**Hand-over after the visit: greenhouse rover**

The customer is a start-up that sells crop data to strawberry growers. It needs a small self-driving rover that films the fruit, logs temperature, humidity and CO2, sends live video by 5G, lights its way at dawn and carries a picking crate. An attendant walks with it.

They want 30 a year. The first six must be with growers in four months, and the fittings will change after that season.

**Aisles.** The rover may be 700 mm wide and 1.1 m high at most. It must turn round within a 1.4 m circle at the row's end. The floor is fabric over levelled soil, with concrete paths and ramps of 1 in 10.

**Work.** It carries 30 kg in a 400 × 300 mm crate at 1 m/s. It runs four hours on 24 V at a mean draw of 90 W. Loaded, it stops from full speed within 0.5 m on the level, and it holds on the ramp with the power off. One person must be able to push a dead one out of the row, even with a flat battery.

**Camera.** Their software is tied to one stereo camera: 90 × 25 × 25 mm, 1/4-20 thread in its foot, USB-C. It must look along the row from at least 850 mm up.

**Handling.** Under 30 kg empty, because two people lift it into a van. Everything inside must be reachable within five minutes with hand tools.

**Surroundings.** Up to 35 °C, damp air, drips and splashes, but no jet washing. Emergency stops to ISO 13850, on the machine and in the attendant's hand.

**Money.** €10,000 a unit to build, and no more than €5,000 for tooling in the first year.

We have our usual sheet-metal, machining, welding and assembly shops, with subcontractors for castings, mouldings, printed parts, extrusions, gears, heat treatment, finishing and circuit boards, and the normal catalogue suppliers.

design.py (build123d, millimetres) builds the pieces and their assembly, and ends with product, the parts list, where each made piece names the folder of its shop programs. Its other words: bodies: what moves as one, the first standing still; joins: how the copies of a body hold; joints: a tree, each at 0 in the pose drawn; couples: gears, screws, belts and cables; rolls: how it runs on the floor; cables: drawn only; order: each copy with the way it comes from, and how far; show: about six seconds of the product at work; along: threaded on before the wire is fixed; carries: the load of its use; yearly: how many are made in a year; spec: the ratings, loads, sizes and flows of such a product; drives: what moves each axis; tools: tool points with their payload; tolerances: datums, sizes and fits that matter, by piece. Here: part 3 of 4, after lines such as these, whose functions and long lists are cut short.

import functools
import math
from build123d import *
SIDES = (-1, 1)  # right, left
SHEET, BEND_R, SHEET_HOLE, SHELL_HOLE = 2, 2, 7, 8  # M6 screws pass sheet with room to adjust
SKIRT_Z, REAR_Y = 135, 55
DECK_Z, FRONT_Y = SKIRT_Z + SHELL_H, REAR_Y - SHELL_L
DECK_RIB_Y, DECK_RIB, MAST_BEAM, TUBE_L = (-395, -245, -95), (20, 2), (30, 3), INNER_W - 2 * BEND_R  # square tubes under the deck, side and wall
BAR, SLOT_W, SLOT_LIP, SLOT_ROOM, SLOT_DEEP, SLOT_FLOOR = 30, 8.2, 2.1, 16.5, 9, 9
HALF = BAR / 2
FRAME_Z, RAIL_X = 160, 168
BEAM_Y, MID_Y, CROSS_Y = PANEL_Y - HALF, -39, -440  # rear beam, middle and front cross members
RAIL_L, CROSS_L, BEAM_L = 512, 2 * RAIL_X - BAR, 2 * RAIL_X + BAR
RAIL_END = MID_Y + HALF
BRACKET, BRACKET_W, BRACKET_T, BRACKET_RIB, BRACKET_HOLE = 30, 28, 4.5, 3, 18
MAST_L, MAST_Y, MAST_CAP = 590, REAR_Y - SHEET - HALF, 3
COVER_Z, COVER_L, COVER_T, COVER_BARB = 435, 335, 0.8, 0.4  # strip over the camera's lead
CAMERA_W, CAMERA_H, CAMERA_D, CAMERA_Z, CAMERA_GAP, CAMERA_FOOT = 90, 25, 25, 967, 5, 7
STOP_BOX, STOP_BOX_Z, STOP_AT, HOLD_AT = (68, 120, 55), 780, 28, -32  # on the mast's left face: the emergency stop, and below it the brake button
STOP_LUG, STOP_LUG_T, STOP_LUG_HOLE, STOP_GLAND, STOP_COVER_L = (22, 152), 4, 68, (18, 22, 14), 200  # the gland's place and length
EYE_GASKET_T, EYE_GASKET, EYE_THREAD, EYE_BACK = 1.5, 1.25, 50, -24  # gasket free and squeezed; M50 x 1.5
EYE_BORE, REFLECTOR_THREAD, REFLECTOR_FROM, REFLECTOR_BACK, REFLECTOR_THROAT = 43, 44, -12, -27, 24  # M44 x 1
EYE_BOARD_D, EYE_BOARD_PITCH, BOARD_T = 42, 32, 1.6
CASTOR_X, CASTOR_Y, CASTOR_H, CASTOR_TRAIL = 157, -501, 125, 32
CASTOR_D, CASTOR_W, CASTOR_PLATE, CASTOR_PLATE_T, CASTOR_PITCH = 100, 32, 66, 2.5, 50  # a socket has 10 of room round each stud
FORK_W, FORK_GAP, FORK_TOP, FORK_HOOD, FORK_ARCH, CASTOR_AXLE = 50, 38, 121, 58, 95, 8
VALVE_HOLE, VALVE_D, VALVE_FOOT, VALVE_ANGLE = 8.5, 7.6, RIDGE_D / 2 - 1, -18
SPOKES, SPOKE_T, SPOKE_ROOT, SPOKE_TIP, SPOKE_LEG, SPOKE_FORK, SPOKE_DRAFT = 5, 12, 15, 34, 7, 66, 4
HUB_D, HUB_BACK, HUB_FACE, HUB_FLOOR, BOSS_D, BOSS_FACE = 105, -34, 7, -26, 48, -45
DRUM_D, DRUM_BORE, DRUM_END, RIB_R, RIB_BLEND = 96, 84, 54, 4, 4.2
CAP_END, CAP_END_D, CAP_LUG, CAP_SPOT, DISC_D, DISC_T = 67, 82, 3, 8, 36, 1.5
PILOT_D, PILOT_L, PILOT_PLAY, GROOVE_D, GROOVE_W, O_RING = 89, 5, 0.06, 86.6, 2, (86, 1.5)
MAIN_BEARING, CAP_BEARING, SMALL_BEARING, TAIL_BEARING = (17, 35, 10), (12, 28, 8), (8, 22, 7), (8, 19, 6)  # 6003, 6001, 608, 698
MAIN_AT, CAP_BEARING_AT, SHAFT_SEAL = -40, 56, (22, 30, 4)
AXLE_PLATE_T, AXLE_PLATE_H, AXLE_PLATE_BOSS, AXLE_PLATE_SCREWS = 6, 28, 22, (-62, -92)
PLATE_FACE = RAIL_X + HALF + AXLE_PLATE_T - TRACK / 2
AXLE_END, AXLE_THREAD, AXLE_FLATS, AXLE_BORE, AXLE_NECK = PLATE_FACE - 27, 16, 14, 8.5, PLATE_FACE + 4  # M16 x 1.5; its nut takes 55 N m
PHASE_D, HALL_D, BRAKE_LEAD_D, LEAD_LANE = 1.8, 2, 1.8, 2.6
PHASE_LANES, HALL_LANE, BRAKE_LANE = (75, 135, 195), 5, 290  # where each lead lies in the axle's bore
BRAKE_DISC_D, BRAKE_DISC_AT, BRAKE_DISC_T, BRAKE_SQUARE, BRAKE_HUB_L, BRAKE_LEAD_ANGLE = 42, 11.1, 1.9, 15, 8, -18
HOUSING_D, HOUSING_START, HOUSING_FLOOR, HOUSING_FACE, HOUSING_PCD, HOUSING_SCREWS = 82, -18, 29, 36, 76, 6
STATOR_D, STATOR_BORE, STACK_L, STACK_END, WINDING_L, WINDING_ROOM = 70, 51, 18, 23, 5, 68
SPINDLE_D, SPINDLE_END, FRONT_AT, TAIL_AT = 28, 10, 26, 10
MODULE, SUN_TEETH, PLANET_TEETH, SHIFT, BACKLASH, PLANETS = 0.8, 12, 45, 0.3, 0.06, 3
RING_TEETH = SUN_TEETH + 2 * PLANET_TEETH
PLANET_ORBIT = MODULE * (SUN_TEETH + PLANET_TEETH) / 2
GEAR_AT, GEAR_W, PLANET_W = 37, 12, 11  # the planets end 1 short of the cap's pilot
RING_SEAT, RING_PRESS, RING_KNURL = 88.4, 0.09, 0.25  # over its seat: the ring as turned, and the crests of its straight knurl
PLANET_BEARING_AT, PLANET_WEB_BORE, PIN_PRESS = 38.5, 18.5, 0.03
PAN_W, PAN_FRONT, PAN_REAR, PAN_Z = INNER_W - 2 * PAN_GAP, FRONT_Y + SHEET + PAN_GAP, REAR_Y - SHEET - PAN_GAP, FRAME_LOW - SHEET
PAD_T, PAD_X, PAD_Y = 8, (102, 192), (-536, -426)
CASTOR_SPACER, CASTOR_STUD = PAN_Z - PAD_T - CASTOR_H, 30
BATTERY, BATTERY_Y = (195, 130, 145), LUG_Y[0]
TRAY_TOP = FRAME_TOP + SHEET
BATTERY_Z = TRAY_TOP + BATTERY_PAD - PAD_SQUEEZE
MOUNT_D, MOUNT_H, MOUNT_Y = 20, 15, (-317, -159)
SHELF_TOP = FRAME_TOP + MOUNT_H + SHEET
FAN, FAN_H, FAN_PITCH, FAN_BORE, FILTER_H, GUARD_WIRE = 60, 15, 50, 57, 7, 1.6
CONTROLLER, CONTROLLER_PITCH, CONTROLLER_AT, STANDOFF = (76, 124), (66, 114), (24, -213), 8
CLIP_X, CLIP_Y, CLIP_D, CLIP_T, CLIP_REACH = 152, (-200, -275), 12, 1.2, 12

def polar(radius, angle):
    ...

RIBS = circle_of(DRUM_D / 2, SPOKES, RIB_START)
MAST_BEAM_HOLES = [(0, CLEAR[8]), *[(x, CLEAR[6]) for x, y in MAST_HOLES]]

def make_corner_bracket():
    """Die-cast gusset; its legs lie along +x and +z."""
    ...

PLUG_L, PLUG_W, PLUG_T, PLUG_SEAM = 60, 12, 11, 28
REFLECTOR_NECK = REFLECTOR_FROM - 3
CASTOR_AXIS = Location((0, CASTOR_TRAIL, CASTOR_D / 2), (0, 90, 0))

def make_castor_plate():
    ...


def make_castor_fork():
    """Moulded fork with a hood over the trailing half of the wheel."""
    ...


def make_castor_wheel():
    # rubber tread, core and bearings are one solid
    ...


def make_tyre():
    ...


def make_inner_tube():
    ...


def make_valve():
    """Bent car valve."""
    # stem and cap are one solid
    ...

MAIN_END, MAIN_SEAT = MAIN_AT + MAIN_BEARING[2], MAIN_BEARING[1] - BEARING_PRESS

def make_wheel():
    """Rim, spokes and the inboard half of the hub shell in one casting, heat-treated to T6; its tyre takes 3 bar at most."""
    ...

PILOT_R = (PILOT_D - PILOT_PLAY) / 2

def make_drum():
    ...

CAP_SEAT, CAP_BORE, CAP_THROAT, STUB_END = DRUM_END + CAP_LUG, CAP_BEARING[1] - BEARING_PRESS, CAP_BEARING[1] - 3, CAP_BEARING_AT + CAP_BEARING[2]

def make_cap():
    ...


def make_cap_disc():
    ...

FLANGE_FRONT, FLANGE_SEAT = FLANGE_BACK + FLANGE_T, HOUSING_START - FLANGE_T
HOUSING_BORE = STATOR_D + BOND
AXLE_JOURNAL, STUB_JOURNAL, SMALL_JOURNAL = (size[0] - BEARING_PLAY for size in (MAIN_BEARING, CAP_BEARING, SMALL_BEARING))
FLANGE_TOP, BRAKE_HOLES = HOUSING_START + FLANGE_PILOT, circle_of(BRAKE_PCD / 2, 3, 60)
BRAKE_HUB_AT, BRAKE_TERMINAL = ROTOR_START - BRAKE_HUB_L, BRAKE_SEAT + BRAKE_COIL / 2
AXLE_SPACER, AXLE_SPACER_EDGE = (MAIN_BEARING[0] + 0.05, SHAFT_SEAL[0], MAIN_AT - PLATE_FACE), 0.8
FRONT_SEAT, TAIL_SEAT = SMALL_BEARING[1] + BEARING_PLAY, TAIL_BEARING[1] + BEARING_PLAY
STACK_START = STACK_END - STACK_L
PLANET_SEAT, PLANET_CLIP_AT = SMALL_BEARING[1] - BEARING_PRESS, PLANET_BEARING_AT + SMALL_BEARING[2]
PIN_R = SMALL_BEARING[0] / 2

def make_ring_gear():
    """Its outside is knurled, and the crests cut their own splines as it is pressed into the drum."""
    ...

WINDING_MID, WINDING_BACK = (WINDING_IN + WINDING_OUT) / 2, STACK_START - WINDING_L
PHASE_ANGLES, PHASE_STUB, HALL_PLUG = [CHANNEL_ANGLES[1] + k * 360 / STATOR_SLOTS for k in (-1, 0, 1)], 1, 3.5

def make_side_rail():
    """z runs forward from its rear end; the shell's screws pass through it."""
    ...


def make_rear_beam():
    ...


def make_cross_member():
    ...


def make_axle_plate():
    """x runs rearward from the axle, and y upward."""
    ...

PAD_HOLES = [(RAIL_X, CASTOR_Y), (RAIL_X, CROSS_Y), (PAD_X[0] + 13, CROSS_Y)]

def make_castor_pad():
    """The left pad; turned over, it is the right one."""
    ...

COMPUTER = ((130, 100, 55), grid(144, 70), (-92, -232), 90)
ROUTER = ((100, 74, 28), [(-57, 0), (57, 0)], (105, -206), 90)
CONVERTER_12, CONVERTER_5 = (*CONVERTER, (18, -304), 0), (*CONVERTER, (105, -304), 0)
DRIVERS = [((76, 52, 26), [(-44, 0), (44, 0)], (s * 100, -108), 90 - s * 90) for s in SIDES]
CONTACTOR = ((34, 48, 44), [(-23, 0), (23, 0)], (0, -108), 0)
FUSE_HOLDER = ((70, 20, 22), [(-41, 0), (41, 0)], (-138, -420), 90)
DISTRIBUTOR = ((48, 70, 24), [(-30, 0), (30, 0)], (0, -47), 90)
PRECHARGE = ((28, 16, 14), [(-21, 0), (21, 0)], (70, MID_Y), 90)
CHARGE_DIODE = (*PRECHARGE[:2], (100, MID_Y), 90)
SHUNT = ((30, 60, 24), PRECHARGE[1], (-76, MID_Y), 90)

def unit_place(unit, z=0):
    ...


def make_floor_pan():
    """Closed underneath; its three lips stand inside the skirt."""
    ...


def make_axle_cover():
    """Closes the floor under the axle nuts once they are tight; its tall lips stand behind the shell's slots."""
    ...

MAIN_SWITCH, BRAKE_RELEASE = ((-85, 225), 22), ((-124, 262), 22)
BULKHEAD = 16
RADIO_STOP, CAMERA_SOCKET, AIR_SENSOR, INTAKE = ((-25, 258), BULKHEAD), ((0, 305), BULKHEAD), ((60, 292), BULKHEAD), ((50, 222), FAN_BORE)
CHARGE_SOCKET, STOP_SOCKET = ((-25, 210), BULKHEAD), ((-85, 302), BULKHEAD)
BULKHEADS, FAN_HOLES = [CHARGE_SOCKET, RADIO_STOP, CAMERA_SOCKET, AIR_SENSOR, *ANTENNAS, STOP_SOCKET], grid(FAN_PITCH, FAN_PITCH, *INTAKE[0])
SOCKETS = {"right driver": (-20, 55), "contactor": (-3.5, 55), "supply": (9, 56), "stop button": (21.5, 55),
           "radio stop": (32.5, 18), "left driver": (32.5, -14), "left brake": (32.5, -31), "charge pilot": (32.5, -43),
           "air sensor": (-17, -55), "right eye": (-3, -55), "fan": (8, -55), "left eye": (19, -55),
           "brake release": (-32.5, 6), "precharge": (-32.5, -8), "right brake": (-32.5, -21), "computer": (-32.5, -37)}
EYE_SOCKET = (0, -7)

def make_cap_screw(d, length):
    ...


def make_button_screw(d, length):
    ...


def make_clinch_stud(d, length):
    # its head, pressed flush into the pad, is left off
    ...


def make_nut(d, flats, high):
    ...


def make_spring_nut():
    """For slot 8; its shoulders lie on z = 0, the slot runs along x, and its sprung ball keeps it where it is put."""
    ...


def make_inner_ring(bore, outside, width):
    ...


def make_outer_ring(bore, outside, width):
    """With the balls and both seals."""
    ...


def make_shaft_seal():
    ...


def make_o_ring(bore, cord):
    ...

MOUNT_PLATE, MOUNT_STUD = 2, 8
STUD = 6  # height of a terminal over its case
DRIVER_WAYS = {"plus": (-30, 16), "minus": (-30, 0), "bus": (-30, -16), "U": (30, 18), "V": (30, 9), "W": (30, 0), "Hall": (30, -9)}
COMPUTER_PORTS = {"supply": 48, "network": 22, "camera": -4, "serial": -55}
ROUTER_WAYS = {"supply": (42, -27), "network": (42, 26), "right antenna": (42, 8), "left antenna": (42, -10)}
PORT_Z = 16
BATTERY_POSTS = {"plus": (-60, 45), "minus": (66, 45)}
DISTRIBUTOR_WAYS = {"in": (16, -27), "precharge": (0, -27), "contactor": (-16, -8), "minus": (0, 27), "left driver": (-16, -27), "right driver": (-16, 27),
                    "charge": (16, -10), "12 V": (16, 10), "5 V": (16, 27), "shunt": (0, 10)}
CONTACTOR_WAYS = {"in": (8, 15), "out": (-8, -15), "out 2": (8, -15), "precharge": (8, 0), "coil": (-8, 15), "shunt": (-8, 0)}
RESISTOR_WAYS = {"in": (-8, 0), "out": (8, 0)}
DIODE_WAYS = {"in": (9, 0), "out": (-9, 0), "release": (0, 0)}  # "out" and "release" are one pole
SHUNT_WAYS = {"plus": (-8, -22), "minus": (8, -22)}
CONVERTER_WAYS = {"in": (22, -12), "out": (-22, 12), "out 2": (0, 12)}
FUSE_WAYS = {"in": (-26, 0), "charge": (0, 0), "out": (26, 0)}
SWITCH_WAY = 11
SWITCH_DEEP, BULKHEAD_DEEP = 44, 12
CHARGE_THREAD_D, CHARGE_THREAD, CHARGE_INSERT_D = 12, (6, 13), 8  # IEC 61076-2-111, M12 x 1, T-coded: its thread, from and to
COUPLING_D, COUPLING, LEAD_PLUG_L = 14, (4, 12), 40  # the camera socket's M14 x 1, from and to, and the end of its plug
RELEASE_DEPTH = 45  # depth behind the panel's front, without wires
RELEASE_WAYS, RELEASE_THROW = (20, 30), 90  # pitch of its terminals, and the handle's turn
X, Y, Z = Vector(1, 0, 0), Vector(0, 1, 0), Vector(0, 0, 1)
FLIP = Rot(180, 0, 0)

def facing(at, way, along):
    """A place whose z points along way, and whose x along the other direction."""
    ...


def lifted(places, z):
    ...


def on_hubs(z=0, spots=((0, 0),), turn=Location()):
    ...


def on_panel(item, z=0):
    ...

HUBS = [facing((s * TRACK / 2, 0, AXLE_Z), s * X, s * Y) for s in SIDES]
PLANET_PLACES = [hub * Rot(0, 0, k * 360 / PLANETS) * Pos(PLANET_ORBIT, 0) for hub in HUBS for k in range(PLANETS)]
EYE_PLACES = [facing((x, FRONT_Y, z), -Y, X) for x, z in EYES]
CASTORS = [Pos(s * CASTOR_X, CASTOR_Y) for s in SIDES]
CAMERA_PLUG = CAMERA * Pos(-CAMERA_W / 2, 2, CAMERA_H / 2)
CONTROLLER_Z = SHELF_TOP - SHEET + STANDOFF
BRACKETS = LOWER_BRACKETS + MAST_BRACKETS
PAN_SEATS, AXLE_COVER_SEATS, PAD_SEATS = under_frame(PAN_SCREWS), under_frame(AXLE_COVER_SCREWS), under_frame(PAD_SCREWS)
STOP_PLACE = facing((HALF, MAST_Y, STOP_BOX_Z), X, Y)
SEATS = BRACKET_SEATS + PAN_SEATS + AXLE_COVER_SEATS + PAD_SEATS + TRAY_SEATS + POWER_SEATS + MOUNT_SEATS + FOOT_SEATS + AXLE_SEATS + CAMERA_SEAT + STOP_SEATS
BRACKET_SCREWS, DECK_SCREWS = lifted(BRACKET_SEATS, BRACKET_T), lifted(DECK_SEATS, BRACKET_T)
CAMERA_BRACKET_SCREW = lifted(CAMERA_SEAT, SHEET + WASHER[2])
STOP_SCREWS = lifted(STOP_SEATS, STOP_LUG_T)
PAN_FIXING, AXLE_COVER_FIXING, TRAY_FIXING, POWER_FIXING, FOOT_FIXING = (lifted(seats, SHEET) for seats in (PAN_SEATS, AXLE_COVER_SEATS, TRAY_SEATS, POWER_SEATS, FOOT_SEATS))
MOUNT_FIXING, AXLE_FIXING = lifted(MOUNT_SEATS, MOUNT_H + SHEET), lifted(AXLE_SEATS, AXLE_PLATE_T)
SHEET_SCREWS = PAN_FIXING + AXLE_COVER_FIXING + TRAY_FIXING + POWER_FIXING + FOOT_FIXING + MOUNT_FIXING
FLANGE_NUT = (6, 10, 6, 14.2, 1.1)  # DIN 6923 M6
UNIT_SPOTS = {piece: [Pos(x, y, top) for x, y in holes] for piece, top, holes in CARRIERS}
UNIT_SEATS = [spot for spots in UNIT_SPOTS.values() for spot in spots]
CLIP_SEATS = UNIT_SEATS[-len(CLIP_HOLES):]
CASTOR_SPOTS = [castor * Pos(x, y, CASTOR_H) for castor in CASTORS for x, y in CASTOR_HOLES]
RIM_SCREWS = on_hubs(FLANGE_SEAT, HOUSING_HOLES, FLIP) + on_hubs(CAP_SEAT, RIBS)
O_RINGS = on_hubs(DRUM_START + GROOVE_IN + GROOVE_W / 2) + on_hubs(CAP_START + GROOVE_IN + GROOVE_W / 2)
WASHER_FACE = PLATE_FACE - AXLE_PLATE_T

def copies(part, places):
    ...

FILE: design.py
# ---------------------------------------------------------------- harness

def lead(d, colour, *points):
    """A cable along straight runs, bent to three and a half diameters at each corner."""
    points = [Vector(p) for p in points]
    ways = [(b - a).normalized() for a, b in zip(points, points[1:])]
    marks = [(points[0], ways[0])]
    for corner, before, after in zip(points[1:], ways, ways[1:]):
        reach = 3.5 * d * math.tan(math.radians(before.get_angle(after)) / 2)
        marks += [(corner - before * reach, before), (corner + after * reach, after)]
    marks.append((points[-1], ways[-1]))
    return {"d": d, "finish": f"{colour} rubber", "through": [["frame", [round(v, 2) for v in at], [round(v, 3) for v in way]] for at, way in marks]}


def at_level(z, *points):
    return [Vector(*tuple(p)[:2], z) for p in points]


def jumper(d, colour, start, end, level, *via):
    """Up from one terminal, across at its own level, and down to the other."""
    return lead(d, colour, start, *at_level(level, start, *via, end), end)


def terminals(unit, floor, ways):
    return {name: (unit_place(unit, floor) * Pos(*way, unit[0][2] + STUD)).position for name, way in ways.items()}


def behind_panel(item, deep, x=0, y=0):
    return (on_panel(item) * Pos(x, y, -deep)).position


def trunk(side, x, z, beyond=22):
    """A place in the bundle that runs forward through the two clips of one side."""
    return [Vector(side * (CLIP_X + CLIP_REACH) + x, y, SHELF_TOP + CLIP_T + CLIP_D / 2 + z) for y in (CLIP_Y[0] + beyond, CLIP_Y[1] - beyond)]


POWER_D, CHARGE_D, PAIR_D, SIGNAL_D, USB_D, COAX_D, WIRE_D = 3.6, 2.4, 4.6, 3.4, 4, 2.8, 1.8
battery = {name: Vector(x, BATTERY_Y + y, BATTERY_Z + BATTERY[2] + 2 * STUD) for name, (x, y) in BATTERY_POSTS.items()}
fuse, contactor, block = (terminals(unit, TRAY_TOP, ways) for unit, ways in ((FUSE_HOLDER, FUSE_WAYS), (CONTACTOR, CONTACTOR_WAYS), (DISTRIBUTOR, DISTRIBUTOR_WAYS)))
resistor, diode, shunt = (terminals(unit, TRAY_TOP, ways) for unit, ways in ((PRECHARGE, RESISTOR_WAYS), (CHARGE_DIODE, DIODE_WAYS), (SHUNT, SHUNT_WAYS)))
right_driver, left_driver = (terminals(driver, TRAY_TOP, DRIVER_WAYS) for driver in DRIVERS)
volts_12, volts_5 = (terminals(unit, SHELF_TOP, CONVERTER_WAYS) for unit in (CONVERTER_12, CONVERTER_5))
router = terminals(ROUTER, SHELF_TOP, ROUTER_WAYS)
computer = {name: (unit_place(COMPUTER, SHELF_TOP) * Pos(x, -COMPUTER[0][1] / 2 - STUD, PORT_Z)).position for name, x in COMPUTER_PORTS.items()}
socket = {name: Vector(CONTROLLER_AT[0] + x, CONTROLLER_AT[1] + y, CONTROLLER_Z + BOARD_T) for name, (x, y) in SOCKETS.items()}
switch_in, switch_out = (behind_panel(MAIN_SWITCH, SWITCH_DEEP, s * SWITCH_WAY) for s in SIDES)
charge_plus, charge_minus, charge_pilot = (behind_panel(CHARGE_SOCKET, BULKHEAD_DEEP, *pin) for pin in ((-4, -2), (0, -4), (4.5, 2)))
release_feed, release_out = (behind_panel(BRAKE_RELEASE, RELEASE_DEPTH - 2, RELEASE_WAYS[0] / 2, s * RELEASE_WAYS[1] / 2) for s in SIDES)
precharge_in, precharge_out = (socket["precharge"] + Y * s * 2.5 for s in SIDES)
fan = behind_panel(INTAKE, SHEET + FAN_H, -14, FAN / 2 - 2)
radio_stop, camera_socket, air_sensor, upper_antenna, lower_antenna, stop_socket = (behind_panel(item, BULKHEAD_DEEP) for item in BULKHEADS[1:])


def to_port(name, reach, level):
    """The last bends of a lead that ends in one of the computer's ports."""
    before = computer[name] + X * reach
    return [*at_level(level, before), before, computer[name]]


def from_panel(d, colour, start, end, level, *via):
    """Forward off the rear panel, to its own level, across, and down to a terminal."""
    out = start - Y * 16
    return lead(d, colour, start, *[out] * (level != start.Z), *at_level(level, out, *via, end), end)


def motor_leads(hub, driver, brake):
    """Three phases, the Hall lead and the brake's pair pass under the brake and leave through the hollow axle; the pair goes to the controller, the rest to their driver."""
    inside = lambda radius, angle, z: (hub * Pos(*polar(radius, angle), z)).position
    u, v, w = ((PHASE_D, WINDING_MID, start, WINDING_BACK - PHASE_STUB, lane) for start, lane in zip(PHASE_ANGLES, PHASE_LANES))
    ways = (("U", "yellow", *u), ("V", "green", *v), ("Hall", "black", HALL_D, WINDING_MID + 0.5, 0, WINDING_BACK - HALL_PLUG, HALL_LANE), ("W", "blue", *w),
            ("brake", "white", BRAKE_LEAD_D, WINDING_MID, BRAKE_LEAD_ANGLE, BRAKE_TERMINAL, BRAKE_LANE))  # the uppermost rises first
    leads, floor = [], FLANGE_FRONT + 1.3
    for k, (name, colour, d, radius, start, z, lane) in enumerate(ways):
        rise = inside(LEAD_LANE, lane, AXLE_END - 9 - 6 * k)
        turn = (0.9 * rise.X, -70)
        rest = [*at_level(175 - driver[name].Y / 2, rise, driver[name]), driver[name]] if name in driver else [*at_level(212, rise, turn), *at_level(318, turn, brake), brake]
        leads.append(lead(d, colour, inside(radius, start, z), inside(radius, start, floor), inside(LEAD_LANE, lane, floor), rise, *rest))
    return leads


def eye_lead(eye, name, level):
    """Its loop lets the shell be lifted clear before the eye is unplugged."""
    plug = (eye * Pos(*EYE_SOCKET, REFLECTOR_BACK - BOARD_T)).position
    rise = plug + Y * 16
    fall = (rise.X, rise.Y + 30)
    return lead(SIGNAL_D, "black", plug, rise, *at_level(350, rise, fall), *at_level(level, fall, (rise.X, MOUNT_Y[0] - 12), socket[name]), socket[name])


def camera_lead():
    """Down the mast's rear slot to the panel, where it is unplugged before the shell is lifted."""
    plug, end, slot = (CAMERA_PLUG * Pos(-PLUG_T / 2 - 1, 0, 6 - PLUG_L)).position, on_panel(CAMERA_SOCKET, LEAD_PLUG_L).position, MAST_Y + HALF - 4.5
    outside = [plug, plug - Z * 38, (-24, slot + 8, 842), (-3, slot + 13, 812), (0, slot, 778), (0, slot, DECK_Z + 40), (0, slot + 17, DECK_Z + 12)]
    return lead(USB_D, "black", *outside, end + Y * 20 + Z * 40, end + Y * 20, end)


def stop_lead():
    """Down the mast's left slot to the panel, where it is unplugged too."""
    gland = (STOP_PLACE * Pos(STOP_GLAND[0], -STOP_BOX[1] / 2 - STOP_GLAND[2], STOP_GLAND[1])).position
    end, slot, top = on_panel(STOP_SOCKET, LEAD_PLUG_L).position, HALF - 4.5, COVER_Z + STOP_COVER_L
    outside = [gland, gland - Z * 14, (slot + 13.5, MAST_Y, top + 33), (slot, MAST_Y, top + 10), (slot, MAST_Y, DECK_Z + 43), (30, MAST_Y, DECK_Z + 27), (46, REAR_Y + 17, DECK_Z + 11)]
    return lead(USB_D, "yellow", *outside, end + Y * 20 + Z * 40, end + Y * 20, end)


def harness():
    return [
        jumper(POWER_D, "red", battery["plus"], fuse["in"], 353),
        lead(POWER_D, "red", fuse["out"], *at_level(222, fuse["out"], (-156, -340)), *trunk(-1, -2.2, -1.5)[::-1], *at_level(270, (-156, -144), (-150, -14), switch_in - Y * 19), switch_in - Y * 19, switch_in),
        lead(POWER_D, "red", switch_out, *at_level(switch_out.Z, switch_out - Y * 20, block["in"]), block["in"]),
        lead(POWER_D, "black", battery["minus"], *at_level(353, battery["minus"], (-150, -335)), *trunk(-1, 2.2, -1.5)[::-1], *at_level(260, (-146, -148), block["minus"]), block["minus"]),
        jumper(POWER_D, "red", block["contactor"], contactor["in"], 241),
        jumper(POWER_D, "red", contactor["out"], right_driver["plus"], 241),
        jumper(POWER_D, "red", contactor["out 2"], left_driver["plus"], 241),
        jumper(POWER_D, "black", block["right driver"], right_driver["minus"], 223),
        jumper(POWER_D, "black", block["left driver"], left_driver["minus"], 223),
        jumper(CHARGE_D, "red", block["precharge"], resistor["in"], 217),
        jumper(WIRE_D, "red", resistor["out"], precharge_in, 278, (10, -222)),
        jumper(WIRE_D, "red", precharge_out, contactor["precharge"], 264, (2, -212)),
        jumper(CHARGE_D, "red", contactor["shunt"], shunt["plus"], 247),
        jumper(CHARGE_D, "black", block["shunt"], shunt["minus"], 219, (-24, -37)),
        lead(CHARGE_D, "red", fuse["charge"], *at_level(230, fuse["charge"], (-165, -340)), *trunk(-1, -1, 3.4, 13)[::-1], *at_level(277, (-163, -160), (-150, -110), (-150, -7), (40, -7), diode["out"]), diode["out"]),
        from_panel(CHARGE_D, "red", charge_plus, diode["in"], charge_plus.Z, (charge_plus.X, -10)),
        from_panel(CHARGE_D, "black", charge_minus, block["charge"], 232),
        from_panel(SIGNAL_D, "black", charge_pilot, socket["charge pilot"], 342),
        from_panel(CHARGE_D, "red", release_feed, diode["release"], release_feed.Z),
        from_panel(USB_D, "yellow", release_out, socket["brake release"], 349),
        lead(PAIR_D, "grey", block["12 V"], *at_level(256, block["12 V"], (146, -142)), *trunk(1, -2.6, 0), *at_level(250, (140, -334), volts_12["in"]), volts_12["in"]),
        lead(PAIR_D, "grey", block["5 V"], *at_level(284, block["5 V"], (156, -140)), *trunk(1, 2.6, 0), *at_level(262, (166, -330), volts_5["in"]), volts_5["in"]),
        lead(PAIR_D, "grey", volts_12["out 2"], *at_level(250, volts_12["out 2"], (13, -200)), *to_port("supply", 18, 250)),
        jumper(SIGNAL_D, "grey", volts_12["out"], socket["supply"], 242),
        jumper(SIGNAL_D, "grey", volts_5["out 2"], router["supply"], 244),
        lead(USB_D, "blue", router["network"], *at_level(270, router["network"], (0, -192)), *to_port("network", 15, 270)),
        lead(SIGNAL_D, "black", socket["computer"], *at_level(234, socket["computer"]), *to_port("serial", 14, 234)),
        camera_lead(), stop_lead(),
        lead(USB_D, "black", camera_socket, camera_socket - Y * 40, *to_port("camera", 15, camera_socket.Z)),
        from_panel(COAX_D, "black", upper_antenna, router["right antenna"], 324),
        from_panel(COAX_D, "black", lower_antenna, router["left antenna"], 290),
        from_panel(USB_D, "yellow", stop_socket, socket["stop button"], stop_socket.Z),
        from_panel(USB_D, "yellow", radio_stop, socket["radio stop"], 296, (radio_stop.X + 8, -175)),
        jumper(SIGNAL_D, "black", socket["contactor"], contactor["coil"], 252),
        jumper(USB_D, "violet", socket["right driver"], right_driver["bus"], 232),
        jumper(USB_D, "violet", socket["left driver"], left_driver["bus"], 232),
        from_panel(SIGNAL_D, "violet", air_sensor, socket["air sensor"], 329, (12, -190)),
        from_panel(CHARGE_D, "black", fan, socket["fan"], 311),
        eye_lead(EYE_PLACES[0], "right eye", 262), eye_lead(EYE_PLACES[1], "left eye", 262),
        *motor_leads(HUBS[0], right_driver, socket["right brake"]), *motor_leads(HUBS[1], left_driver, socket["left brake"]),
    ]


# ---------------------------------------------------------------- product

HANDS = ("right", "left")
SHEET_ALU, BAR_ALU, PROFILE, ALLOY_STEEL = "aluminium 5052-H32", "aluminium 6061-T6", "aluminium 6063-T6", "alloy steel 42CrMo4"
CREAM, BLACK = "#d8d2bc paint", "#1b1b1d paint"
MOTOR = "frameless brushless motor 70 x 18, 20 poles, bore 40, 1.25 N m, 3.5 N m peak, with Hall sensors and flexible leads"
BRAKE = "spring-applied brake 56 x 14.5, 1.3 N m, coil 24 V, 6 W to lift and 1.5 W to hold, with square hub"
CASTOR = "swivel castor 100 x 32, grey rubber wheel, hooded fork, plate 66 x 66, 80 kg"
TYRE = "pneumatic tyre 12.5 x 2.25 (57-203) with tube and bent valve"
MOUNT = "rubber buffer mount 20 x 15 M6, stud 8 mm and tapped hole"
DEPTH_CAMERA = "stereo depth camera 90 x 25 x 25, USB-C, 5 V 3.5 W"
STOP = "yellow control box 68 x 120 x 55, IP65, lugs drilled 6.6, with emergency stop button, 40 mm head, twist release, 2 NC, and spring-return button, 1 NO"
SWITCH = "battery main switch 48 V 50 A, 22 mm"
SELECTOR = "panel selector switch 22 mm, 2 positions, maintained, 1 NO + 1 NC"

SCREWS = {"Bracket screw, thread lock": "ISO4762 M6x12", "Sheet screw, thread lock": "ISO7380 M6x8", "Plate screw, thread lock": "ISO7380 M6x12", "Pad screw, thread lock": "ISO7380 M6x16",
          "Beam screw, thread lock": "ISO7380 M8x20", "Shell screw, nylon patch": "ISO4762 M5x40", "Strap screw, thread lock": "ISO7380 M5x8", "Unit screw, nylon patch": "ISO7380 M4x8", "Fan screw": "ISO7380 M4x35",
          "Drum screw, thread lock": "ISO4762 M4x50", "Carrier screw, thread lock": "ISO4762 M4x25", "Hub screw, thread lock": "ISO4762 M3x10", "Board screw, nylon patch": "ISO4762 M3x8",
          "Panel screw, nylon patch": "ISO7380 M5x12", "Mast screw, thread lock": "ISO4762 M8x50", "Deck screw, thread lock": "ISO4762 M6x45", "Brake screw, thread lock": "ISO4762 M3x16"}
COOLING_FAN = "cooling fan 60 x 15, 12 V 1.6 W, 28 m3/h"


def made(name, material, finish=None, **more):
    return {name: {"folder": name.lower().replace(" ", "_"), "material": material, "finish": finish or material, **more}}


def bought(name, what, material=None, finish=None, grams=None, **more):
    facts = {"material": material, "finish": finish or material, "grams": grams}
    return {name: {"bought": what, **{key: value for key, value in facts.items() if value}, **more}}


def thread(male, d, pitch, start, end, x=0, y=0):
    return {"male": male, "d": d, "pitch": pitch, "from": [x, y, start], "to": [x, y, end]}


def panel_nut(name, unit, d, pitch, high, material, finish=None):
    return bought(name, f"panel nut M{d} x {pitch} of the {unit}", material, finish, threads=[thread(False, d, pitch, high, 0)])


def bulkhead(name, what, material, finish, grams, *threads):
    return bought(name, what, material, finish, grams, threads=[thread(True, BULKHEAD, 1.5, -0.5, -BULKHEAD_DEEP), *threads])


def bearing(name, number):
    return {**bought(f"{name} inner ring", f"BEARING {number}"), **bought(f"{name} outer ring", f"BEARING {number}")}


PIECES = [
    *[made(name, SHEET_ALU, CREAM) for name in ("Shell hood", "Front wall", "Rear wall", "Rear panel")],
    *[made(name, PROFILE, CREAM) for name in ("Shell lug", "Deck rib", "Mast beam")],
    *[made(name, PROFILE, "aluminium") for name in ("Side rail", "Cross member", "Rear beam", "Mast")],
    *[made(name, SHEET_ALU, "aluminium") for name in ("Floor pan", "Axle cover", "Battery tray", "Battery strap", "Power plate", "Electronics plate", "Cap disc")],
    *[made(name, BAR_ALU, "aluminium") for name in ("Castor pad", "Motor housing", "Carrier")], made("Rotor hub", "steel C45", "steel"),
    *[made(name, "foam", "black rubber") for name in ("Battery pad", "Panel gasket")],  # soft closed-cell EPDM, 30 kPa at 25% squeeze
    made("Eye gasket", "rubber EPDM", "black rubber"),
    *[made(name, BAR_ALU, BLACK) for name in ("Drum", "Cap")],
    *[made(name, ALLOY_STEEL, "steel") for name in ("Sun shaft", "Planet", "Ring gear", "Planet pin")],
    made("Axle spacer", "stainless steel 420", "stainless steel"), made("Rotor spacer", "stainless steel 303", "stainless steel"),
    made("Axle", ALLOY_STEEL, "zinc steel"), *[made(name, "structural steel S355", "zinc steel") for name in ("Axle plate", "Camera bracket")],
    made("Wheel", "aluminium A356", "aluminium"),
    made("Eye bezel", "acetal (POM)", "#111214 plastic", threads=[thread(True, EYE_THREAD, 1.5, -SHEET, EYE_BACK), thread(False, REFLECTOR_THREAD, 1, EYE_BACK, REFLECTOR_FROM)]),
    made("Eye reflector", BAR_ALU, "aluminium", threads=[thread(True, REFLECTOR_THREAD, 1, REFLECTOR_NECK - 0.8, REFLECTOR_BACK)]),
    made("Eye lens", "acrylic", "clear"), made("Controller board", "FR4", "green plastic"), made("Eye board", "FR4", "white plastic"),
    made("Mast sleeve", BAR_ALU, CREAM),

    *[bought(name, size, finish="stainless steel") for name, size in SCREWS.items()],
    bought("Castor stud", "STUD M6x30"), bought("Castor nut, thread lock", "ISO4032 M6"), bought("Fan nut", "ISO10511 M4"),
    bought("Flange nut, thread lock", "flange nut M6, smooth, class 8, zinc plated, DIN 6923", "steel", "zinc steel", 3.8, threads=[thread(False, 6, 1, 0, FLANGE_NUT[2])]),
    bought("Axle nut, thread lock", "ISO4032 M16x1.5"), bought("Axle washer", "small washer ISO7092 M16, 28 x 2.5, zinc steel", "steel", "zinc steel"), bought("Bracket washer", "ISO7089 M6"),
    bought("Mast washer", "large or penny washer ISO7093 M8, 24 x 2, zinc steel", "steel", "zinc steel"),
    bought("Shell washer", "large or penny washer ISO7093 M5, 15 x 1, zinc steel", "steel", "zinc steel"),
    bought("Clinch nut M4", "CLINCH M4"), bought("Clinch nut M5", "CLINCH M5"), bought("Standoff", "STANDOFF M3x8"),
    bought("Panel spacer", "aluminium round spacer M5 x 4, plain, outside 16", "aluminium"),
    bought("Hub O-ring", "ORING 86x1.5"), bought("Lens O-ring", "ORING 38x1.5"),
    bearing("Main bearing", 6003), bearing("Cap bearing", 6001), bearing("Gear bearing", 608), bearing("Tail bearing", 698),
    bought("Camera screw, nylon patch", "socket cap screw 1/4-20 x 3/8", "stainless steel", threads=[thread(True, 6.35, 1.27, 0, -9.5)]),
    bought("Spring nut", "slot nut with sprung ball for profile 30, slot 8, M6, steel", "steel", "zinc steel", threads=[thread(False, 6, 1, 1.6, -5.6)]),
    bought("Slot cover", "cover strip for slot 8, cut to 335", "PP", "light grey plastic", flexible=True),
    bought("Stop lead cover", "cover strip for slot 8, cut to 200", "PP", "light grey plastic", flexible=True),
    bought("Lead seal", "neutral-cure silicone sealant, 1 ml", "silicone", "grey rubber"),
    bought("Corner bracket", "die-cast corner bracket 30 x 30 for profile 30, slot 8", "aluminium"),
    bought("Mast cap", "end cap for profile 30 x 30", "TPE", "light grey plastic"),
    bought("Castor spacer", "hexagon standoff M6 x 10, female-female, 10 across flats, steel", "steel", "zinc steel", threads=[thread(False, 6, 1, 0, CASTOR_SPACER)]),
    bought("Main circlip", "bore circlip DIN 472 35 x 1.5, groove 37 x 1.6", "spring steel", "blackened steel", flexible=True),
    bought("Gear circlip", "bore circlip DIN 472 22 x 1, groove 23 x 1.1", "spring steel", "blackened steel", flexible=True),
    bought("Shaft seal", "grease seal with single lip 22 x 30 x 4, nbr", "rubber NBR", "black rubber"),
    bought("Rotor key", "parallel key DIN 6885 A 2 x 2 x 16", "steel"), bought("Rotor shim", "shim ring DIN 988 8 x 14 x 1", "steel"),
    bought("Cable clip", "P-clip 12 mm, band 10 wide, nylon, M4", "PA6", "black plastic"),
    bought("Stator stack", MOTOR, "steel", grams=160.6), bought("Stator windings", MOTOR, "copper", grams=110),
    bought("Hall sensor board", MOTOR, "FR4", "green plastic", 2.9), bought("Rotor magnet ring", MOTOR, "steel", grams=112.5),
    bought("Tyre", TYRE, "rubber", "black rubber", 420), bought("Inner tube", TYRE, "rubber", "black rubber", 95), bought("Valve", TYRE, "brass", grams=10),
    bought("Brake body", BRAKE, "steel", "zinc steel", 190), bought("Brake disc", BRAKE, "phenolic laminate", "brown plastic", 5), bought("Brake hub", BRAKE, "steel", "blackened steel"),
    bought("Castor plate", CASTOR, "steel", "zinc steel"), bought("Castor fork", CASTOR, "PA6-GF30", "#3c3e40 plastic"), bought("Castor wheel", CASTOR, "PP", "#6f7072 plastic"),
    bought("Mount foot", MOUNT, "steel", "zinc steel", threads=[thread(True, 6, 1, 0, -MOUNT_STUD)]), bought("Mount rubber", MOUNT, "rubber", "black rubber"),
    bought("Mount head", MOUNT, "steel", "zinc steel", threads=[thread(False, 6, 1, MOUNT_H, MOUNT_H - 7)]),
    bought("Battery", "LiFePO4 battery 25.6 V 20 Ah with protection board and thermistor", "ABS", "dark grey plastic", 4000),
    bought("Motor driver", "brushless motor driver 24 V, 10 A, 20 A peak, with 12 V logic supply, enable input, brake output, Hall inputs and RS-485", "aluminium", "black paint", 130),
    bought("Contactor", "DC contactor 48 V 50 A, normally open, with mirror contact, coil 12 V 3 W", "PA6", "black plastic", 130),
    bought("Precharge resistor", "aluminium-housed resistor 220 ohm 25 W", "aluminium", grams=14),
    bought("Charge diode", "ideal diode module 60 V 10 A, potted", "aluminium", "black paint", 15),
    bought("Shunt regulator", "shunt regulator for regenerated current, clamps at 32 V, 10 A peak, 15 W mean", "aluminium", "black paint", 70),
    bought("Fuse holder", "two-way fuse holder with blade fuses 32 V, 30 A and 7.5 A", "PA6", "black plastic", 30),
    bought("Distribution block", "distribution block 32 V 60 A with two 5 A fused ways and minus bar", "PA6", "black plastic", 90),
    bought("Converter 12 V", "DC-DC converter 24 V to 12 V 5 A, potted, with under-voltage cut-off", "aluminium", grams=110),
    bought("Converter 5 V", "DC-DC converter 24 V to 5 V 3 A, potted, with under-voltage cut-off", "aluminium", grams=110),
    bought("Computer", "fanless embedded computer with graphics processor, 12 V 25 W", "aluminium", "black paint", 750),
    bought("Router", "5G router 5 V 8 W with two antenna sockets", "aluminium", "dark grey paint", 230),
    bulkhead("Air sensor", "temperature, humidity and CO2 probe in a radiation shield, 12 V, RS-485, IP65", "ASA", "white plastic", 70),
    bulkhead("Radio stop", "radio emergency stop receiver 12 V 0.6 W with two safety relays, IP67", "ABS", "yellow plastic", 60),  # the attendant wears its transmitter
    bought("Fan frame", COOLING_FAN, "PBT-GF30", "black plastic", 28), bought("Fan rotor", COOLING_FAN, "PBT-GF30", "black plastic", 14),
    bought("Filter guard", "fan filter 60 with mat and louvred snap-on cover", "ABS", "black plastic"), bought("Filter mat", "fan filter 60 with mat and louvred snap-on cover", "foam", "grey foam"),
    bought("Finger guard", "wire finger guard for 60 mm fan", "steel", "chrome"),
    bought("Eye nut", "lock nut M50 x 1.5 for cable glands, nylon", "PA6", "black plastic", threads=[thread(False, EYE_THREAD, 1.5, 8, 0)]),
    bought("Emergency stop box", STOP, "PA6", "yellow plastic", 200), bought("Emergency stop head", STOP, "PA6", "red plastic"), bought("Brake button", STOP, "PA6", "black plastic"),
    bought("Main switch body", SWITCH, "PA6", "black plastic", 70, threads=[thread(True, 22, 1.5, -1.5, 10)]), bought("Main switch knob", SWITCH, "PA6", "red plastic"),
    panel_nut("Main switch nut", "main switch", 22, 1.5, 6, "PA6", "black plastic"),
    bought("Brake release head", SELECTOR, "PA6", "black plastic", 12, threads=[thread(True, 22, 1.5, -SHEET, -16)]), bought("Brake release handle", SELECTOR, "PA6", "black plastic", 7),
    bought("Brake release nut", SELECTOR, "PA6", "grey plastic", 2.5, threads=[thread(False, 22, 1.5, -SHEET, -SHEET - 5)]), bought("Brake release contacts", SELECTOR, "PA6", "grey plastic", 31),
    bulkhead("Charge socket", "sealed panel socket M12 T-coded, 4 female contacts, 63 V 12 A, M16, IP67", "brass", "chrome", 24, thread(False, CHARGE_THREAD_D, 1, *CHARGE_THREAD)),
    bought("Charge cap", "sealing screw cap for an M12 socket, with tether, IP67", "PA6", "black plastic", threads=[thread(True, CHARGE_THREAD_D, 1, *CHARGE_THREAD[::-1])]),
    bulkhead("Camera socket", "sealed USB panel socket M16, IP67", "PA6", "black plastic", 10, thread(True, COUPLING_D, 1, *COUPLING)),
    bought("Camera lead plug", "sealed screw-on plug of the camera lead", "PA6", "black plastic", 9, threads=[thread(False, COUPLING_D, 1, *COUPLING)]),
    bulkhead("Stop socket", "sealed 8-pole panel socket M16, IP67", "PA6", "black plastic", 10, thread(True, COUPLING_D, 1, *COUPLING)),
    bought("Stop lead plug", "sealed screw-on 8-pole plug of the emergency stop's lead", "PA6", "black plastic", 9, threads=[thread(False, COUPLING_D, 1, *COUPLING)]),
    bulkhead("Antenna", "5G dome antenna for a ground plane, M16, IP67", "ASA", "black plastic", 60),
    bought("Bulkhead nut", "lock nut M16 x 1.5 for cable glands, nylon", "PA6", "black plastic", threads=[thread(False, BULKHEAD, 1.5, 5, 0)]),
    bought("Camera", DEPTH_CAMERA, "aluminium", grams=66, threads=[thread(False, 6.35, 1.27, 0, CAMERA_FOOT)]),
    bought("Camera window", DEPTH_CAMERA, "glass", "#0c0d10 plastic", 4), bought("Camera lenses", DEPTH_CAMERA, "glass", "#2c3550 plastic", 2),
    bought("Camera plug", "angled USB-C plug of the camera lead", "PVC", "black plastic", 9),
]


def of(n, *pieces):
    """Copy n of each piece."""
    return [f"{piece}-{n}" for piece in pieces]


def run(piece, first, count):
    return [f"{piece}-{first + k}" for k in range(count)]


def share(piece, n, count, before=0):
    """The copies that belong to side n."""
    return run(piece, before + (n - 1) * count + 1, count)


def among(piece, places, chosen):
    """The copies that stand at the chosen places."""
    return [f"{piece}-{k + 1}" for k, place in enumerate(places) if any(place is c for c in chosen)]


def xyz(vector):
    return [round(v, 3) + 0.0 for v in vector]


def put(names, way=None, travel=30, **more):
    return {"put": names if isinstance(names, list) else [names], **({"from": xyz(way), "travel": travel} if way is not None else {}), **more}


def group(name, *steps):
    return {"group": name, "steps": list(steps)}


def with_nuts(bar, point, way, length):
    """A bar through a point, and its slot nuts, which slide in from the end that way points to."""
    seats = [seat for seat in SEATS if abs((seat.position - Vector(point)).cross(way).length - HALF) < 0.01 and abs(seat.x_axis.direction.dot(way)) > 0.9]
    return group(bar.lower(), put(bar), put(among("Spring nut", SEATS, seats), way, length))


def drive_in(piece, places, chosen, travel):
    """Screws, in one step for each direction."""
    ways = {tuple(xyz(place.z_axis.direction)) for place in chosen}
    return [put(among(piece, places, [place for place in chosen if tuple(xyz(place.z_axis.direction)) == way]), way, travel) for way in sorted(ways)]


def fit_bracket(n, first, count):
    """Bracket n, and so many of the screws that go into slot nuts."""
    place = BRACKETS[n - 1]
    return [put(f"Corner bracket-{n}", (place.x_axis.direction + place.z_axis.direction).normalized(), 10), *drive_in("Bracket screw, thread lock", BRACKET_SCREWS, BRACKET_SCREWS[first:first + count], BRACKET)]


def clinch_nuts(piece):
    return among("Clinch nut M4", UNIT_SEATS, UNIT_SPOTS[piece])


def unit_screws(piece):
    return put(among("Unit screw, nylon patch", UNIT_SEATS, UNIT_SPOTS[piece]), Z, 12)


def rings(name, n):
    return of(n, f"{name} inner ring", f"{name} outer ring")


def planets_of(n):
    return range((n - 1) * PLANETS + 1, n * PLANETS + 1)


def hub_motor_steps(n):
    hand, out = HANDS[n - 1], SIDES[n - 1] * X
    core = group(
        f"{hand} core", put(of(n, "Motor housing")), put(rings("Tail bearing", n), out), put(of(n, "Rotor spacer"), out), put(rings("Gear bearing", n), out), put(of(n, "Gear circlip"), out, 10),
        put(of(n, "Sun shaft"), out, 70), put(of(n, "Rotor shim"), -out, 40), put(of(n, "Rotor key"), HUBS[n - 1].x_axis.direction, 4),
        group(f"{hand} rotor", put(of(n, "Rotor hub")), put(of(n, "Rotor magnet ring"), -out)), put(f"@{hand} rotor", -out, 55),
        put(of(n, "Brake hub"), -out), put(of(n, "Flange nut, thread lock"), -out, 15), put(of(n, "Stator stack", "Stator windings", "Hall sensor board"), -out, 55),
        group(f"{hand} axle", put(of(n, "Axle")), put(of(n, "Brake body", "Brake disc"), out, 20), put(share("Brake screw, thread lock", n, len(BRAKE_HOLES)), out, 20)),
        put(f"@{hand} axle", -out), put(share("Hub screw, thread lock", n, HOUSING_SCREWS), -out, 15),
        put(of(n, "Lead seal"), in_place="poured"),
        put(share("Planet pin", n, PLANETS), out, 15),
        *[step for k in planets_of(n) for step in (group(f"planet {k}", put(of(k, "Planet")), put(rings("Gear bearing", k + 2), out, 15), put(of(k + 2, "Gear circlip"), out, 10)), put(f"@planet {k}", out, 25))],
        put(of(n, "Carrier"), out), put(share("Carrier screw, thread lock", n, PLANETS), out))
    return [
        core,
        group(f"{hand} drum", put(of(n, "Drum")), put(of(n, "Ring gear"), out), put(of(n, "Hub O-ring"), -out, 10)),
        group(f"{hand} cap", put(of(n, "Cap")), put(rings("Cap bearing", n), -out, 20), put(of(n + 2, "Hub O-ring"), -out, 10), put(of(n, "Cap disc"), out, 10)),
        group(f"{hand} drive", put(of(n, "Wheel")), put(rings("Main bearing", n), out, 60), put(of(n, "Main circlip"), out, 50), put(of(n, "Shaft seal"), -out, 15),
              put(of(n, "Tyre", "Inner tube", "Valve"), out, 60),  # the valve goes through its hole, and the beads are levered over the flange
              put(f"@{hand} core", out, 110), put(of(n, "Axle spacer"), -out, 60),
              put(f"@{hand} drum", out, 70), put(share("Drum screw, thread lock", n, SPOKES), -out, 55), put(f"@{hand} cap", out), put(share("Hub screw, thread lock", n, SPOKES, 2 * HOUSING_SCREWS), out, 15)),
        put(f"@{hand} drive", out, 40), put(of(n, "Axle washer"), -out, 25), put(of(n, "Axle nut, thread lock"), -out, 22)]  # by a pass-through socket, while the frame is open


def castor_steps(n):
    return [group(f"pad {n}", put(of(n, "Castor pad")), put(share("Castor stud", n, 4), Z, 35)), put(f"@pad {n}", -Z), put(share("Pad screw, thread lock", n, len(PAD_HOLES)), -Z, 20),
            put(share("Castor spacer", n, 4), -Z), put(of(n, "Castor plate", "Castor fork", "Castor wheel"), -Z), *[put(nut, -Z, 10) for nut in share("Castor nut, thread lock", n, 4)]]  # each with the fork swung away


def lug_steps(n):
    return [group(f"lug {n}", put(of(n, "Shell lug")), put(of(n + 2, "Clinch nut M5"), Z, 5)), put(f"@lug {n}", -Z, 70)]


def eye_steps(n):
    return [group(f"eye {n}", put(of(n, "Eye bezel")), put(of(n, "Lens O-ring"), Y), put(of(n, "Eye lens"), Y), put(of(n, "Eye reflector"), Y), put(of(n, "Eye board"), Y, 10),
                  put(share("Board screw, nylon patch", n, 2, 4), Y, 12), put(of(n, "Eye gasket"), Y, 35)), put(f"@eye {n}", -Y, 40), put(of(n, "Eye nut"), Y, 35)]


def shell_steps():
    """The weldment is coated, and gets its eyes and its mast on the bench."""
    return [group("mast beam", put("Mast beam-1"), put(run("Mast sleeve", 1, len(MAST_BEAM_HOLES)), -Z)),
            put("Shell hood-1"), put("Rear wall-1", Y), put("@mast beam", -Z, 260), put(run("Deck rib", 1, len(DECK_RIB_Y)), -Z, 260), put("Front wall-1", -Y),
            *[step for n in range(1, 5) for step in lug_steps(n)], put("Panel gasket-1", -Y), *eye_steps(1), *eye_steps(2),
            with_nuts("Mast-1", (0, MAST_Y, 0), Z, MAST_L), put("@mast-1", Z), put("Mast washer-1", -Z), put("Mast screw, thread lock-1", -Z, 60),
            *fit_bracket(5, 8, 1), *fit_bracket(6, 9, 1),  # foot and brackets are bedded on sealant, which is left off
            put(run("Deck screw, thread lock", 1, 2), Z, 50), put(run("Flange nut, thread lock", 3, 2), -Z, 15), put("Mast cap-1", Z, 15),
            put("Camera bracket-1", -Y), put("Bracket washer-1", -Y), put(f"Bracket screw, thread lock-{len(BRACKET_SCREWS) + 1}", -Y, 15),
            put(of(1, "Camera", "Camera window", "Camera lenses"), Z), put("Bracket washer-2", -Z, 5), put("Camera screw, nylon patch-1", -Z, 12),
            put(of(1, "Emergency stop box", "Emergency stop head", "Brake button"), X), put(run("Bracket screw, thread lock", len(BRACKET_SCREWS) + 2, 2), X, 15)]


def panel_steps():
    return [put("Rear panel-1"), put(run("Clinch nut M5", 7, 4), -Y, 5), put(run("Panel spacer", 1, 4), Y, 10),
            put("Main switch body-1", -Y), put("Main switch nut-1", Y), put("Main switch knob-1", Y),
            put(of(1, "Brake release head", "Brake release handle"), Y), put("Brake release nut-1", -Y, 20), put("Brake release contacts-1", -Y),
            put(of(1, "Charge socket", "Camera socket", "Stop socket", "Radio stop", "Air sensor") + run("Antenna", 1, 2), Y), put(run("Bulkhead nut", 1, len(BULKHEADS)), -Y, 20), put("Charge cap-1", Y, 10),
            put(of(1, "Fan frame", "Fan rotor"), -Y), put(of(1, "Filter guard", "Filter mat"), Y), put(run("Fan screw", 1, 4), Y, 40), put("Finger guard-1", -Y, 15), put(run("Fan nut", 1, 4), -Y, 12)]


def assembly_order():
    sheet_screws = lambda chosen: drive_in("Sheet screw, thread lock", SHEET_SCREWS, chosen, 12)
    return [
        *[with_nuts(f"Side rail-{n}", (s * RAIL_X, 0, FRAME_Z), -Y, RAIL_L) for n, s in enumerate(SIDES, 1)],
        *[with_nuts(f"Cross member-{n}", (0, y, FRAME_Z), X, CROSS_L) for n, y in enumerate((MID_Y, CROSS_Y), 1)], with_nuts("Rear beam-1", (0, BEAM_Y, FRAME_Z), X, BEAM_L),
        put("@side rail-1"), put("@cross member-1", X), put("@cross member-2", X), put("@side rail-2", X), *[step for k in range(4) for step in fit_bracket(k + 1, 2 * k, 2)],
        put("Axle plate-1", -X), put("Axle plate-2", X), *drive_in("Plate screw, thread lock", AXLE_FIXING, AXLE_FIXING, 15),
        put("@rear beam-1", Y, 40), put("Beam screw, thread lock-1", -X), put("Beam screw, thread lock-2", X), *hub_motor_steps(1), *hub_motor_steps(2),
        put("Floor pan-1", -Z, 40), *sheet_screws(PAN_FIXING), put("Axle cover-1", -Z, 60), *sheet_screws(AXLE_COVER_FIXING), *castor_steps(1), *castor_steps(2),
        group("tray", put("Battery tray-1"), put(clinch_nuts("Battery tray-1") + run("Clinch nut M5", 1, 2), -Z, 5), put("Fuse holder-1", Z), unit_screws("Battery tray-1"), put("Battery pad-1", Z)),
        put("@tray", Z), *sheet_screws(TRAY_FIXING), put("Battery-1", Z), put("Battery strap-1", Z, 180), put(run("Strap screw, thread lock", 1, 2), Z, 12),
        group("power", put("Power plate-1"), put(clinch_nuts("Power plate-1"), -Z, 5), put(run("Motor driver", 1, 2) + of(1, "Contactor", "Distribution block", "Precharge resistor", "Charge diode", "Shunt regulator"), Z), unit_screws("Power plate-1")),
        put("@power", Z), *sheet_screws(POWER_FIXING),
        group("electronics", put("Electronics plate-1"), put(clinch_nuts("Electronics plate-1") + run("Standoff", 1, 4), -Z, 12),
              put(of(1, "Computer", "Router", "Converter 12 V", "Converter 5 V", "Controller board") + run("Cable clip", 1, len(CLIP_SEATS)), Z), unit_screws("Electronics plate-1"),
              put(run("Board screw, nylon patch", 1, 4), Z, 12)),
        *[put(of(n, "Mount foot", "Mount rubber", "Mount head"), Z, 15) for n in range(1, 5)], put("@electronics", Z), *sheet_screws(MOUNT_FIXING),
        group("panel", *panel_steps()), put("@panel", Z), *drive_in("Sheet screw, thread lock", SHEET_SCREWS, FOOT_FIXING[:1], 40), *drive_in("Sheet screw, thread lock", SHEET_SCREWS, FOOT_FIXING[1:], 40),
        group("shell", *shell_steps()), put("@shell", Z, 260), put(run("Panel screw, nylon patch", 1, 4), Y, 12),
        *[step for n in range(1, 5) for step in (put(of(n, "Shell washer"), -Z, 45), put(of(n, "Shell screw, nylon patch"), -Z, 60))],
        put("Camera plug-1", -X, 15), put("Slot cover-1", Y, 8), put("Camera lead plug-1", Y, 15), put("Stop lead cover-1", X, 8), put("Stop lead plug-1", Y, 15)]


def fit(d, z, size, x=0):
    """The band of a round face of diameter d, at height z."""
    return {"at": [x + d / 2, 0, z], "size": size}


def band(size, nominal, under, over):
    """An ISO band, in micrometres about the nominal size, as seen from the size that is drawn."""
    return [round(nominal + limit / 1000 - size, 3) for limit in (under, over)]


FITS = {
    "Wheel": [fit(MAIN_SEAT, MAIN_AT + 5, band(MAIN_SEAT, MAIN_BEARING[1], -25, 0)), fit(PILOT_D, HUB_FACE - 3, "H7")],  # M7
    "Drum": [fit(RING_SEAT, GEAR_AT + 6, "H7"), fit(PILOT_D, DRUM_END - 3, "H7"), fit(2 * PILOT_R, HUB_FACE - 0.8, "h7")],
    "Cap": [fit(CAP_BORE, CAP_BEARING_AT + 4, band(CAP_BORE, CAP_BEARING[1], -21, 0)), fit(2 * PILOT_R, DRUM_END - 0.8, "h7")],  # M7
    "Ring gear": [fit(RING_SEAT + RING_PRESS, GEAR_AT + 6, "h7")],  # as turned, before it is knurled
    "Planet": [fit(PLANET_SEAT, PLANET_BEARING_AT + 3, band(PLANET_SEAT, SMALL_BEARING[1], -21, 0))],  # M7
    "Planet pin": [fit(2 * PIN_R + PIN_PRESS, HOUSING_FACE - 3, "h6"), fit(SMALL_JOURNAL, PLANET_BEARING_AT + 3, band(SMALL_JOURNAL, SMALL_BEARING[0], -14, -5))],  # g6
    "Sun shaft": [fit(SMALL_JOURNAL, FRONT_AT + 3, band(SMALL_JOURNAL, SMALL_BEARING[0], -14, -5))],  # g6
    "Carrier": [fit(STUB_JOURNAL, CAP_BEARING_AT + 4, band(STUB_JOURNAL, CAP_BEARING[0], -17, -6))],  # g6
    "Axle": [fit(AXLE_JOURNAL, MAIN_AT + 5, band(AXLE_JOURNAL, MAIN_BEARING[0], -17, -6)), fit(STATOR_D, HOUSING_START + 1, "h7")],  # g6
    "Axle spacer": [fit(AXLE_SPACER[0], AXLE_SPACER[2] / 2, "H8")],
    "Motor housing": [fit(2 * PIN_R, HOUSING_FACE - 3, "H7", PLANET_ORBIT), fit(HOUSING_BORE, STACK_START, "H8"),
                      fit(FRONT_SEAT, FRONT_AT + 3, band(FRONT_SEAT, SMALL_BEARING[1], 0, 21)), fit(TAIL_SEAT, TAIL_AT + 3, band(TAIL_SEAT, TAIL_BEARING[1], 0, 21))],  # H7
}


def hinge(name, on, at, axis):
    return {"name": name, "type": "hinge", "on": on, "moves": name, "at": xyz(at), "axis": xyz(axis)}


bodies, joints, couples, drives = {"frame": ["Side rail-1"]}, [], [], []
joins = [*[[copy, "Shell hood-1", "weld"] for copy in of(1, "Front wall", "Rear wall", "Mast beam") + run("Shell lug", 1, 4) + run("Deck rib", 1, len(DECK_RIB_Y))],
         ["Mast beam-1", "Rear wall-1", "weld"], *[[copy, "Mast beam-1", "weld"] for copy in run("Mast sleeve", 1, len(MAST_BEAM_HOLES))],
         *[[nut, "Rear panel-1", "press"] for nut in run("Clinch nut M5", 7, 4)], *[[spacer, "Rear panel-1", "glue"] for spacer in run("Panel spacer", 1, 4)],  # the spacers stay when the shell is off
         *[[nut, piece, "press"] for piece in UNIT_SPOTS for nut in clinch_nuts(piece)], *[[nut, "Battery tray-1", "press"] for nut in run("Clinch nut M5", 1, 2)],
         *[[nut, lug, "press"] for nut, lug in zip(run("Clinch nut M5", 3, 4), run("Shell lug", 1, 4))], *[[post, "Electronics plate-1", "press"] for post in run("Standoff", 1, 4)],
         ["Battery pad-1", "Battery tray-1", "glue"], ["Panel gasket-1", "Rear wall-1", "glue"],  # both are self-adhesive
         ["Slot cover-1", "Mast-1", "snap"], ["Stop lead cover-1", "Mast-1", "snap"], ["Mast cap-1", "Mast-1", "press"],
         ["Camera plug-1", "Camera-1", "press"], ["Main switch knob-1", "Main switch body-1", "press"]]  # the plug is held by its socket's springs, the knob by its own screw
for n, (hand, side) in enumerate(zip(HANDS, SIDES), 1):
    wheel, rotor, swivel, centre = f"{hand} wheel", f"{hand} rotor", f"{hand} swivel", HUBS[n - 1].position
    bodies[wheel] = of(n, "Wheel", "Tyre", "Inner tube", "Valve", "Drum", "Cap", "Cap disc", "Ring gear", "Hub O-ring", "Shaft seal", "Main bearing outer ring", "Main circlip", "Cap bearing outer ring")
    bodies[wheel] += of(n + 2, "Hub O-ring") + share("Drum screw, thread lock", n, SPOKES) + share("Hub screw, thread lock", n, SPOKES, 2 * HOUSING_SCREWS)
    bodies[rotor] = of(n, "Sun shaft", "Rotor hub", "Rotor magnet ring", "Rotor key", "Brake hub", "Brake disc", "Flange nut, thread lock", "Rotor shim", "Rotor spacer", "Tail bearing inner ring", "Gear bearing inner ring")
    bodies[swivel], bodies[f"{hand} castor wheel"] = of(n, "Castor fork"), of(n, "Castor wheel")
    joints += [hinge(wheel, "frame", centre, X), hinge(rotor, "frame", centre, X), hinge(swivel, "frame", (side * CASTOR_X, CASTOR_Y, FORK_TOP), Z),
               hinge(f"{hand} castor wheel", swivel, (CASTORS[n - 1] * CASTOR_AXIS).position, X)]
    for k in planets_of(n):
        bodies[f"planet {k}"] = [f"Planet-{k}", *of(k + 2, "Gear bearing outer ring", "Gear circlip")]
        joints.append(hinge(f"planet {k}", "frame", (PLANET_PLACES[k - 1] * Pos(0, 0, GEAR_AT + GEAR_W / 2)).position, X))
        couples.append({"follows": f"planet {k}", "drive": wheel, "ratio": RING_TEETH / PLANET_TEETH, "between": [f"Planet-{k}", f"Ring gear-{n}"]})
        joins += [[f"Gear bearing outer ring-{k + 2}", f"Planet-{k}", "press"], [f"Planet pin-{k}", f"Motor housing-{n}", "press"]]
    couples.append({"follows": rotor, "drive": f"planet {k}", "ratio": -PLANET_TEETH / SUN_TEETH, "between": [f"Sun shaft-{n}", f"Planet-{k}"]})
    drives.append({"joint": wheel, "by": of(n, "Stator stack", "Rotor magnet ring"), "rated": 10, "peak": 20, "speed": 360, "brake": True})
    joins += [[stud, f"Castor pad-{n}", "press"] for stud in share("Castor stud", n, 4)]
    joins += [of(n, *pair) + ["press"] for pair in (("Ring gear", "Drum"), ("Shaft seal", "Wheel"), ("Main bearing outer ring", "Wheel"), ("Cap bearing outer ring", "Cap"))]
    joins += [of(n, *pair) + ["glue"] for pair in (("Cap disc", "Cap"), ("Stator stack", "Motor housing"), ("Rotor magnet ring", "Rotor hub"), ("Lead seal", "Axle"), ("Valve", "Inner tube"))]

bodies["brake release"] = ["Brake release handle-1"]
joints.append({**hinge("brake release", "frame", on_panel(BRAKE_RELEASE).position, Y), "range": [-RELEASE_THROW, 0], "holds_by": ["Brake release handle-1", "Brake release head-1"]})  # by its own detent


if __name__ == "__main__":
    assembly = Compound(children=[
        *copies(make_side_rail(), [facing((s * RAIL_X, RAIL_END, FRAME_Z), -Y, X) for s in SIDES]),  # Side rail
        *copies(make_cross_member(), [facing((-CROSS_L / 2, y, FRAME_Z), X, Y) for y in (MID_Y, CROSS_Y)]),  # Cross member
        facing((-BEAM_L / 2, BEAM_Y, FRAME_Z), X, Y) * make_rear_beam(),  # Rear beam-1
        *copies(make_corner_bracket(), BRACKETS),  # Corner bracket
        *copies(make_spring_nut(), lifted(SEATS, -SLOT_LIP)),  # Spring nut
        *copies(make_cap_screw(6, 12), BRACKET_SCREWS + CAMERA_BRACKET_SCREW + STOP_SCREWS),  # Bracket screw, thread lock
        *copies(make_button_screw(6, 8), SHEET_SCREWS),  # Sheet screw, thread lock
        *copies(make_button_screw(6, 12), AXLE_FIXING),  # Plate screw, thread lock
        *copies(make_axle_plate(), [HUBS[0] * Pos(0, 0, PLATE_FACE) * Rot(0, 180, 0), HUBS[1] * Pos(0, 0, WASHER_FACE)]),  # Axle plate
        *copies(make_button_screw(8, 20), [facing((s * (BEAM_L / 2 + AXLE_PLATE_T), BEAM_Y, FRAME_Z), s * X, Y) for s in SIDES]),  # Beam screw, thread lock
        Pos(0, 0, PAN_Z) * make_floor_pan(),  # Floor pan-1
        Pos(0, 0, PAN_Z) * make_axle_cover(),  # Axle cover-1
        *copies(make_castor_pad(), [Pos(0, 0, PAN_Z) * Rot(0, 180, 0), Pos(0, 0, PAN_Z - PAD_T)]),  # Castor pad
        *copies(make_button_screw(6, 16), lifted(PAD_SEATS, SHEET + PAD_T)),  # Pad screw, thread lock
        *copies(make_castor_plate(), CASTORS),  # Castor plate
        *copies(make_castor_fork(), CASTORS),  # Castor fork
        *copies(make_castor_wheel(), [castor * CASTOR_AXIS for castor in CASTORS]),  # Castor wheel
        *copies(make_nut(6, 10, CASTOR_SPACER), CASTOR_SPOTS),  # Castor spacer
        *copies(make_clinch_stud(6, CASTOR_STUD), [spot * FLIP for spot in lifted(CASTOR_SPOTS, CASTOR_SPACER + PAD_T)]),  # Castor stud
        *copies(make_nut(6, 10, 5.2), [spot * FLIP for spot in lifted(CASTOR_SPOTS, -CASTOR_PLATE_T)]),  # Castor nut, thread lock

        *copies(make_wheel(), HUBS),  # Wheel
        *copies(make_tyre(), HUBS),  # Tyre
        *copies(make_inner_tube(), on_hubs(turn=Rot(0, 0, VALVE_ANGLE))),  # Inner tube
        *copies(make_valve(), on_hubs(turn=Rot(0, 0, VALVE_ANGLE))),  # Valve
        *copies(make_drum(), HUBS),  # Drum
        *copies(make_cap(), HUBS),  # Cap
        *copies(make_cap_disc(), on_hubs(CAP_END - DISC_T)),  # Cap disc
        *copies(make_ring_gear(), HUBS),  # Ring gear
        *copies(make_o_ring(*O_RING), O_RINGS),  # Hub O-ring
        *copies(make_cap_screw(4, 50), on_hubs(HUB_BACK, RIBS, FLIP)),  # Drum screw, thread lock
        *copies(make_cap_screw(3, 10), RIM_SCREWS),  # Hub screw, thread lock
        *copies(make_shaft_seal(), on_hubs(BOSS_FACE)),  # Shaft seal
        *copies(make_inner_ring(*MAIN_BEARING), on_hubs(MAIN_AT)),  # Main bearing inner ring
        *copies(make_outer_ring(*MAIN_BEARING), on_hubs(MAIN_AT)),  # Main bearing outer ring
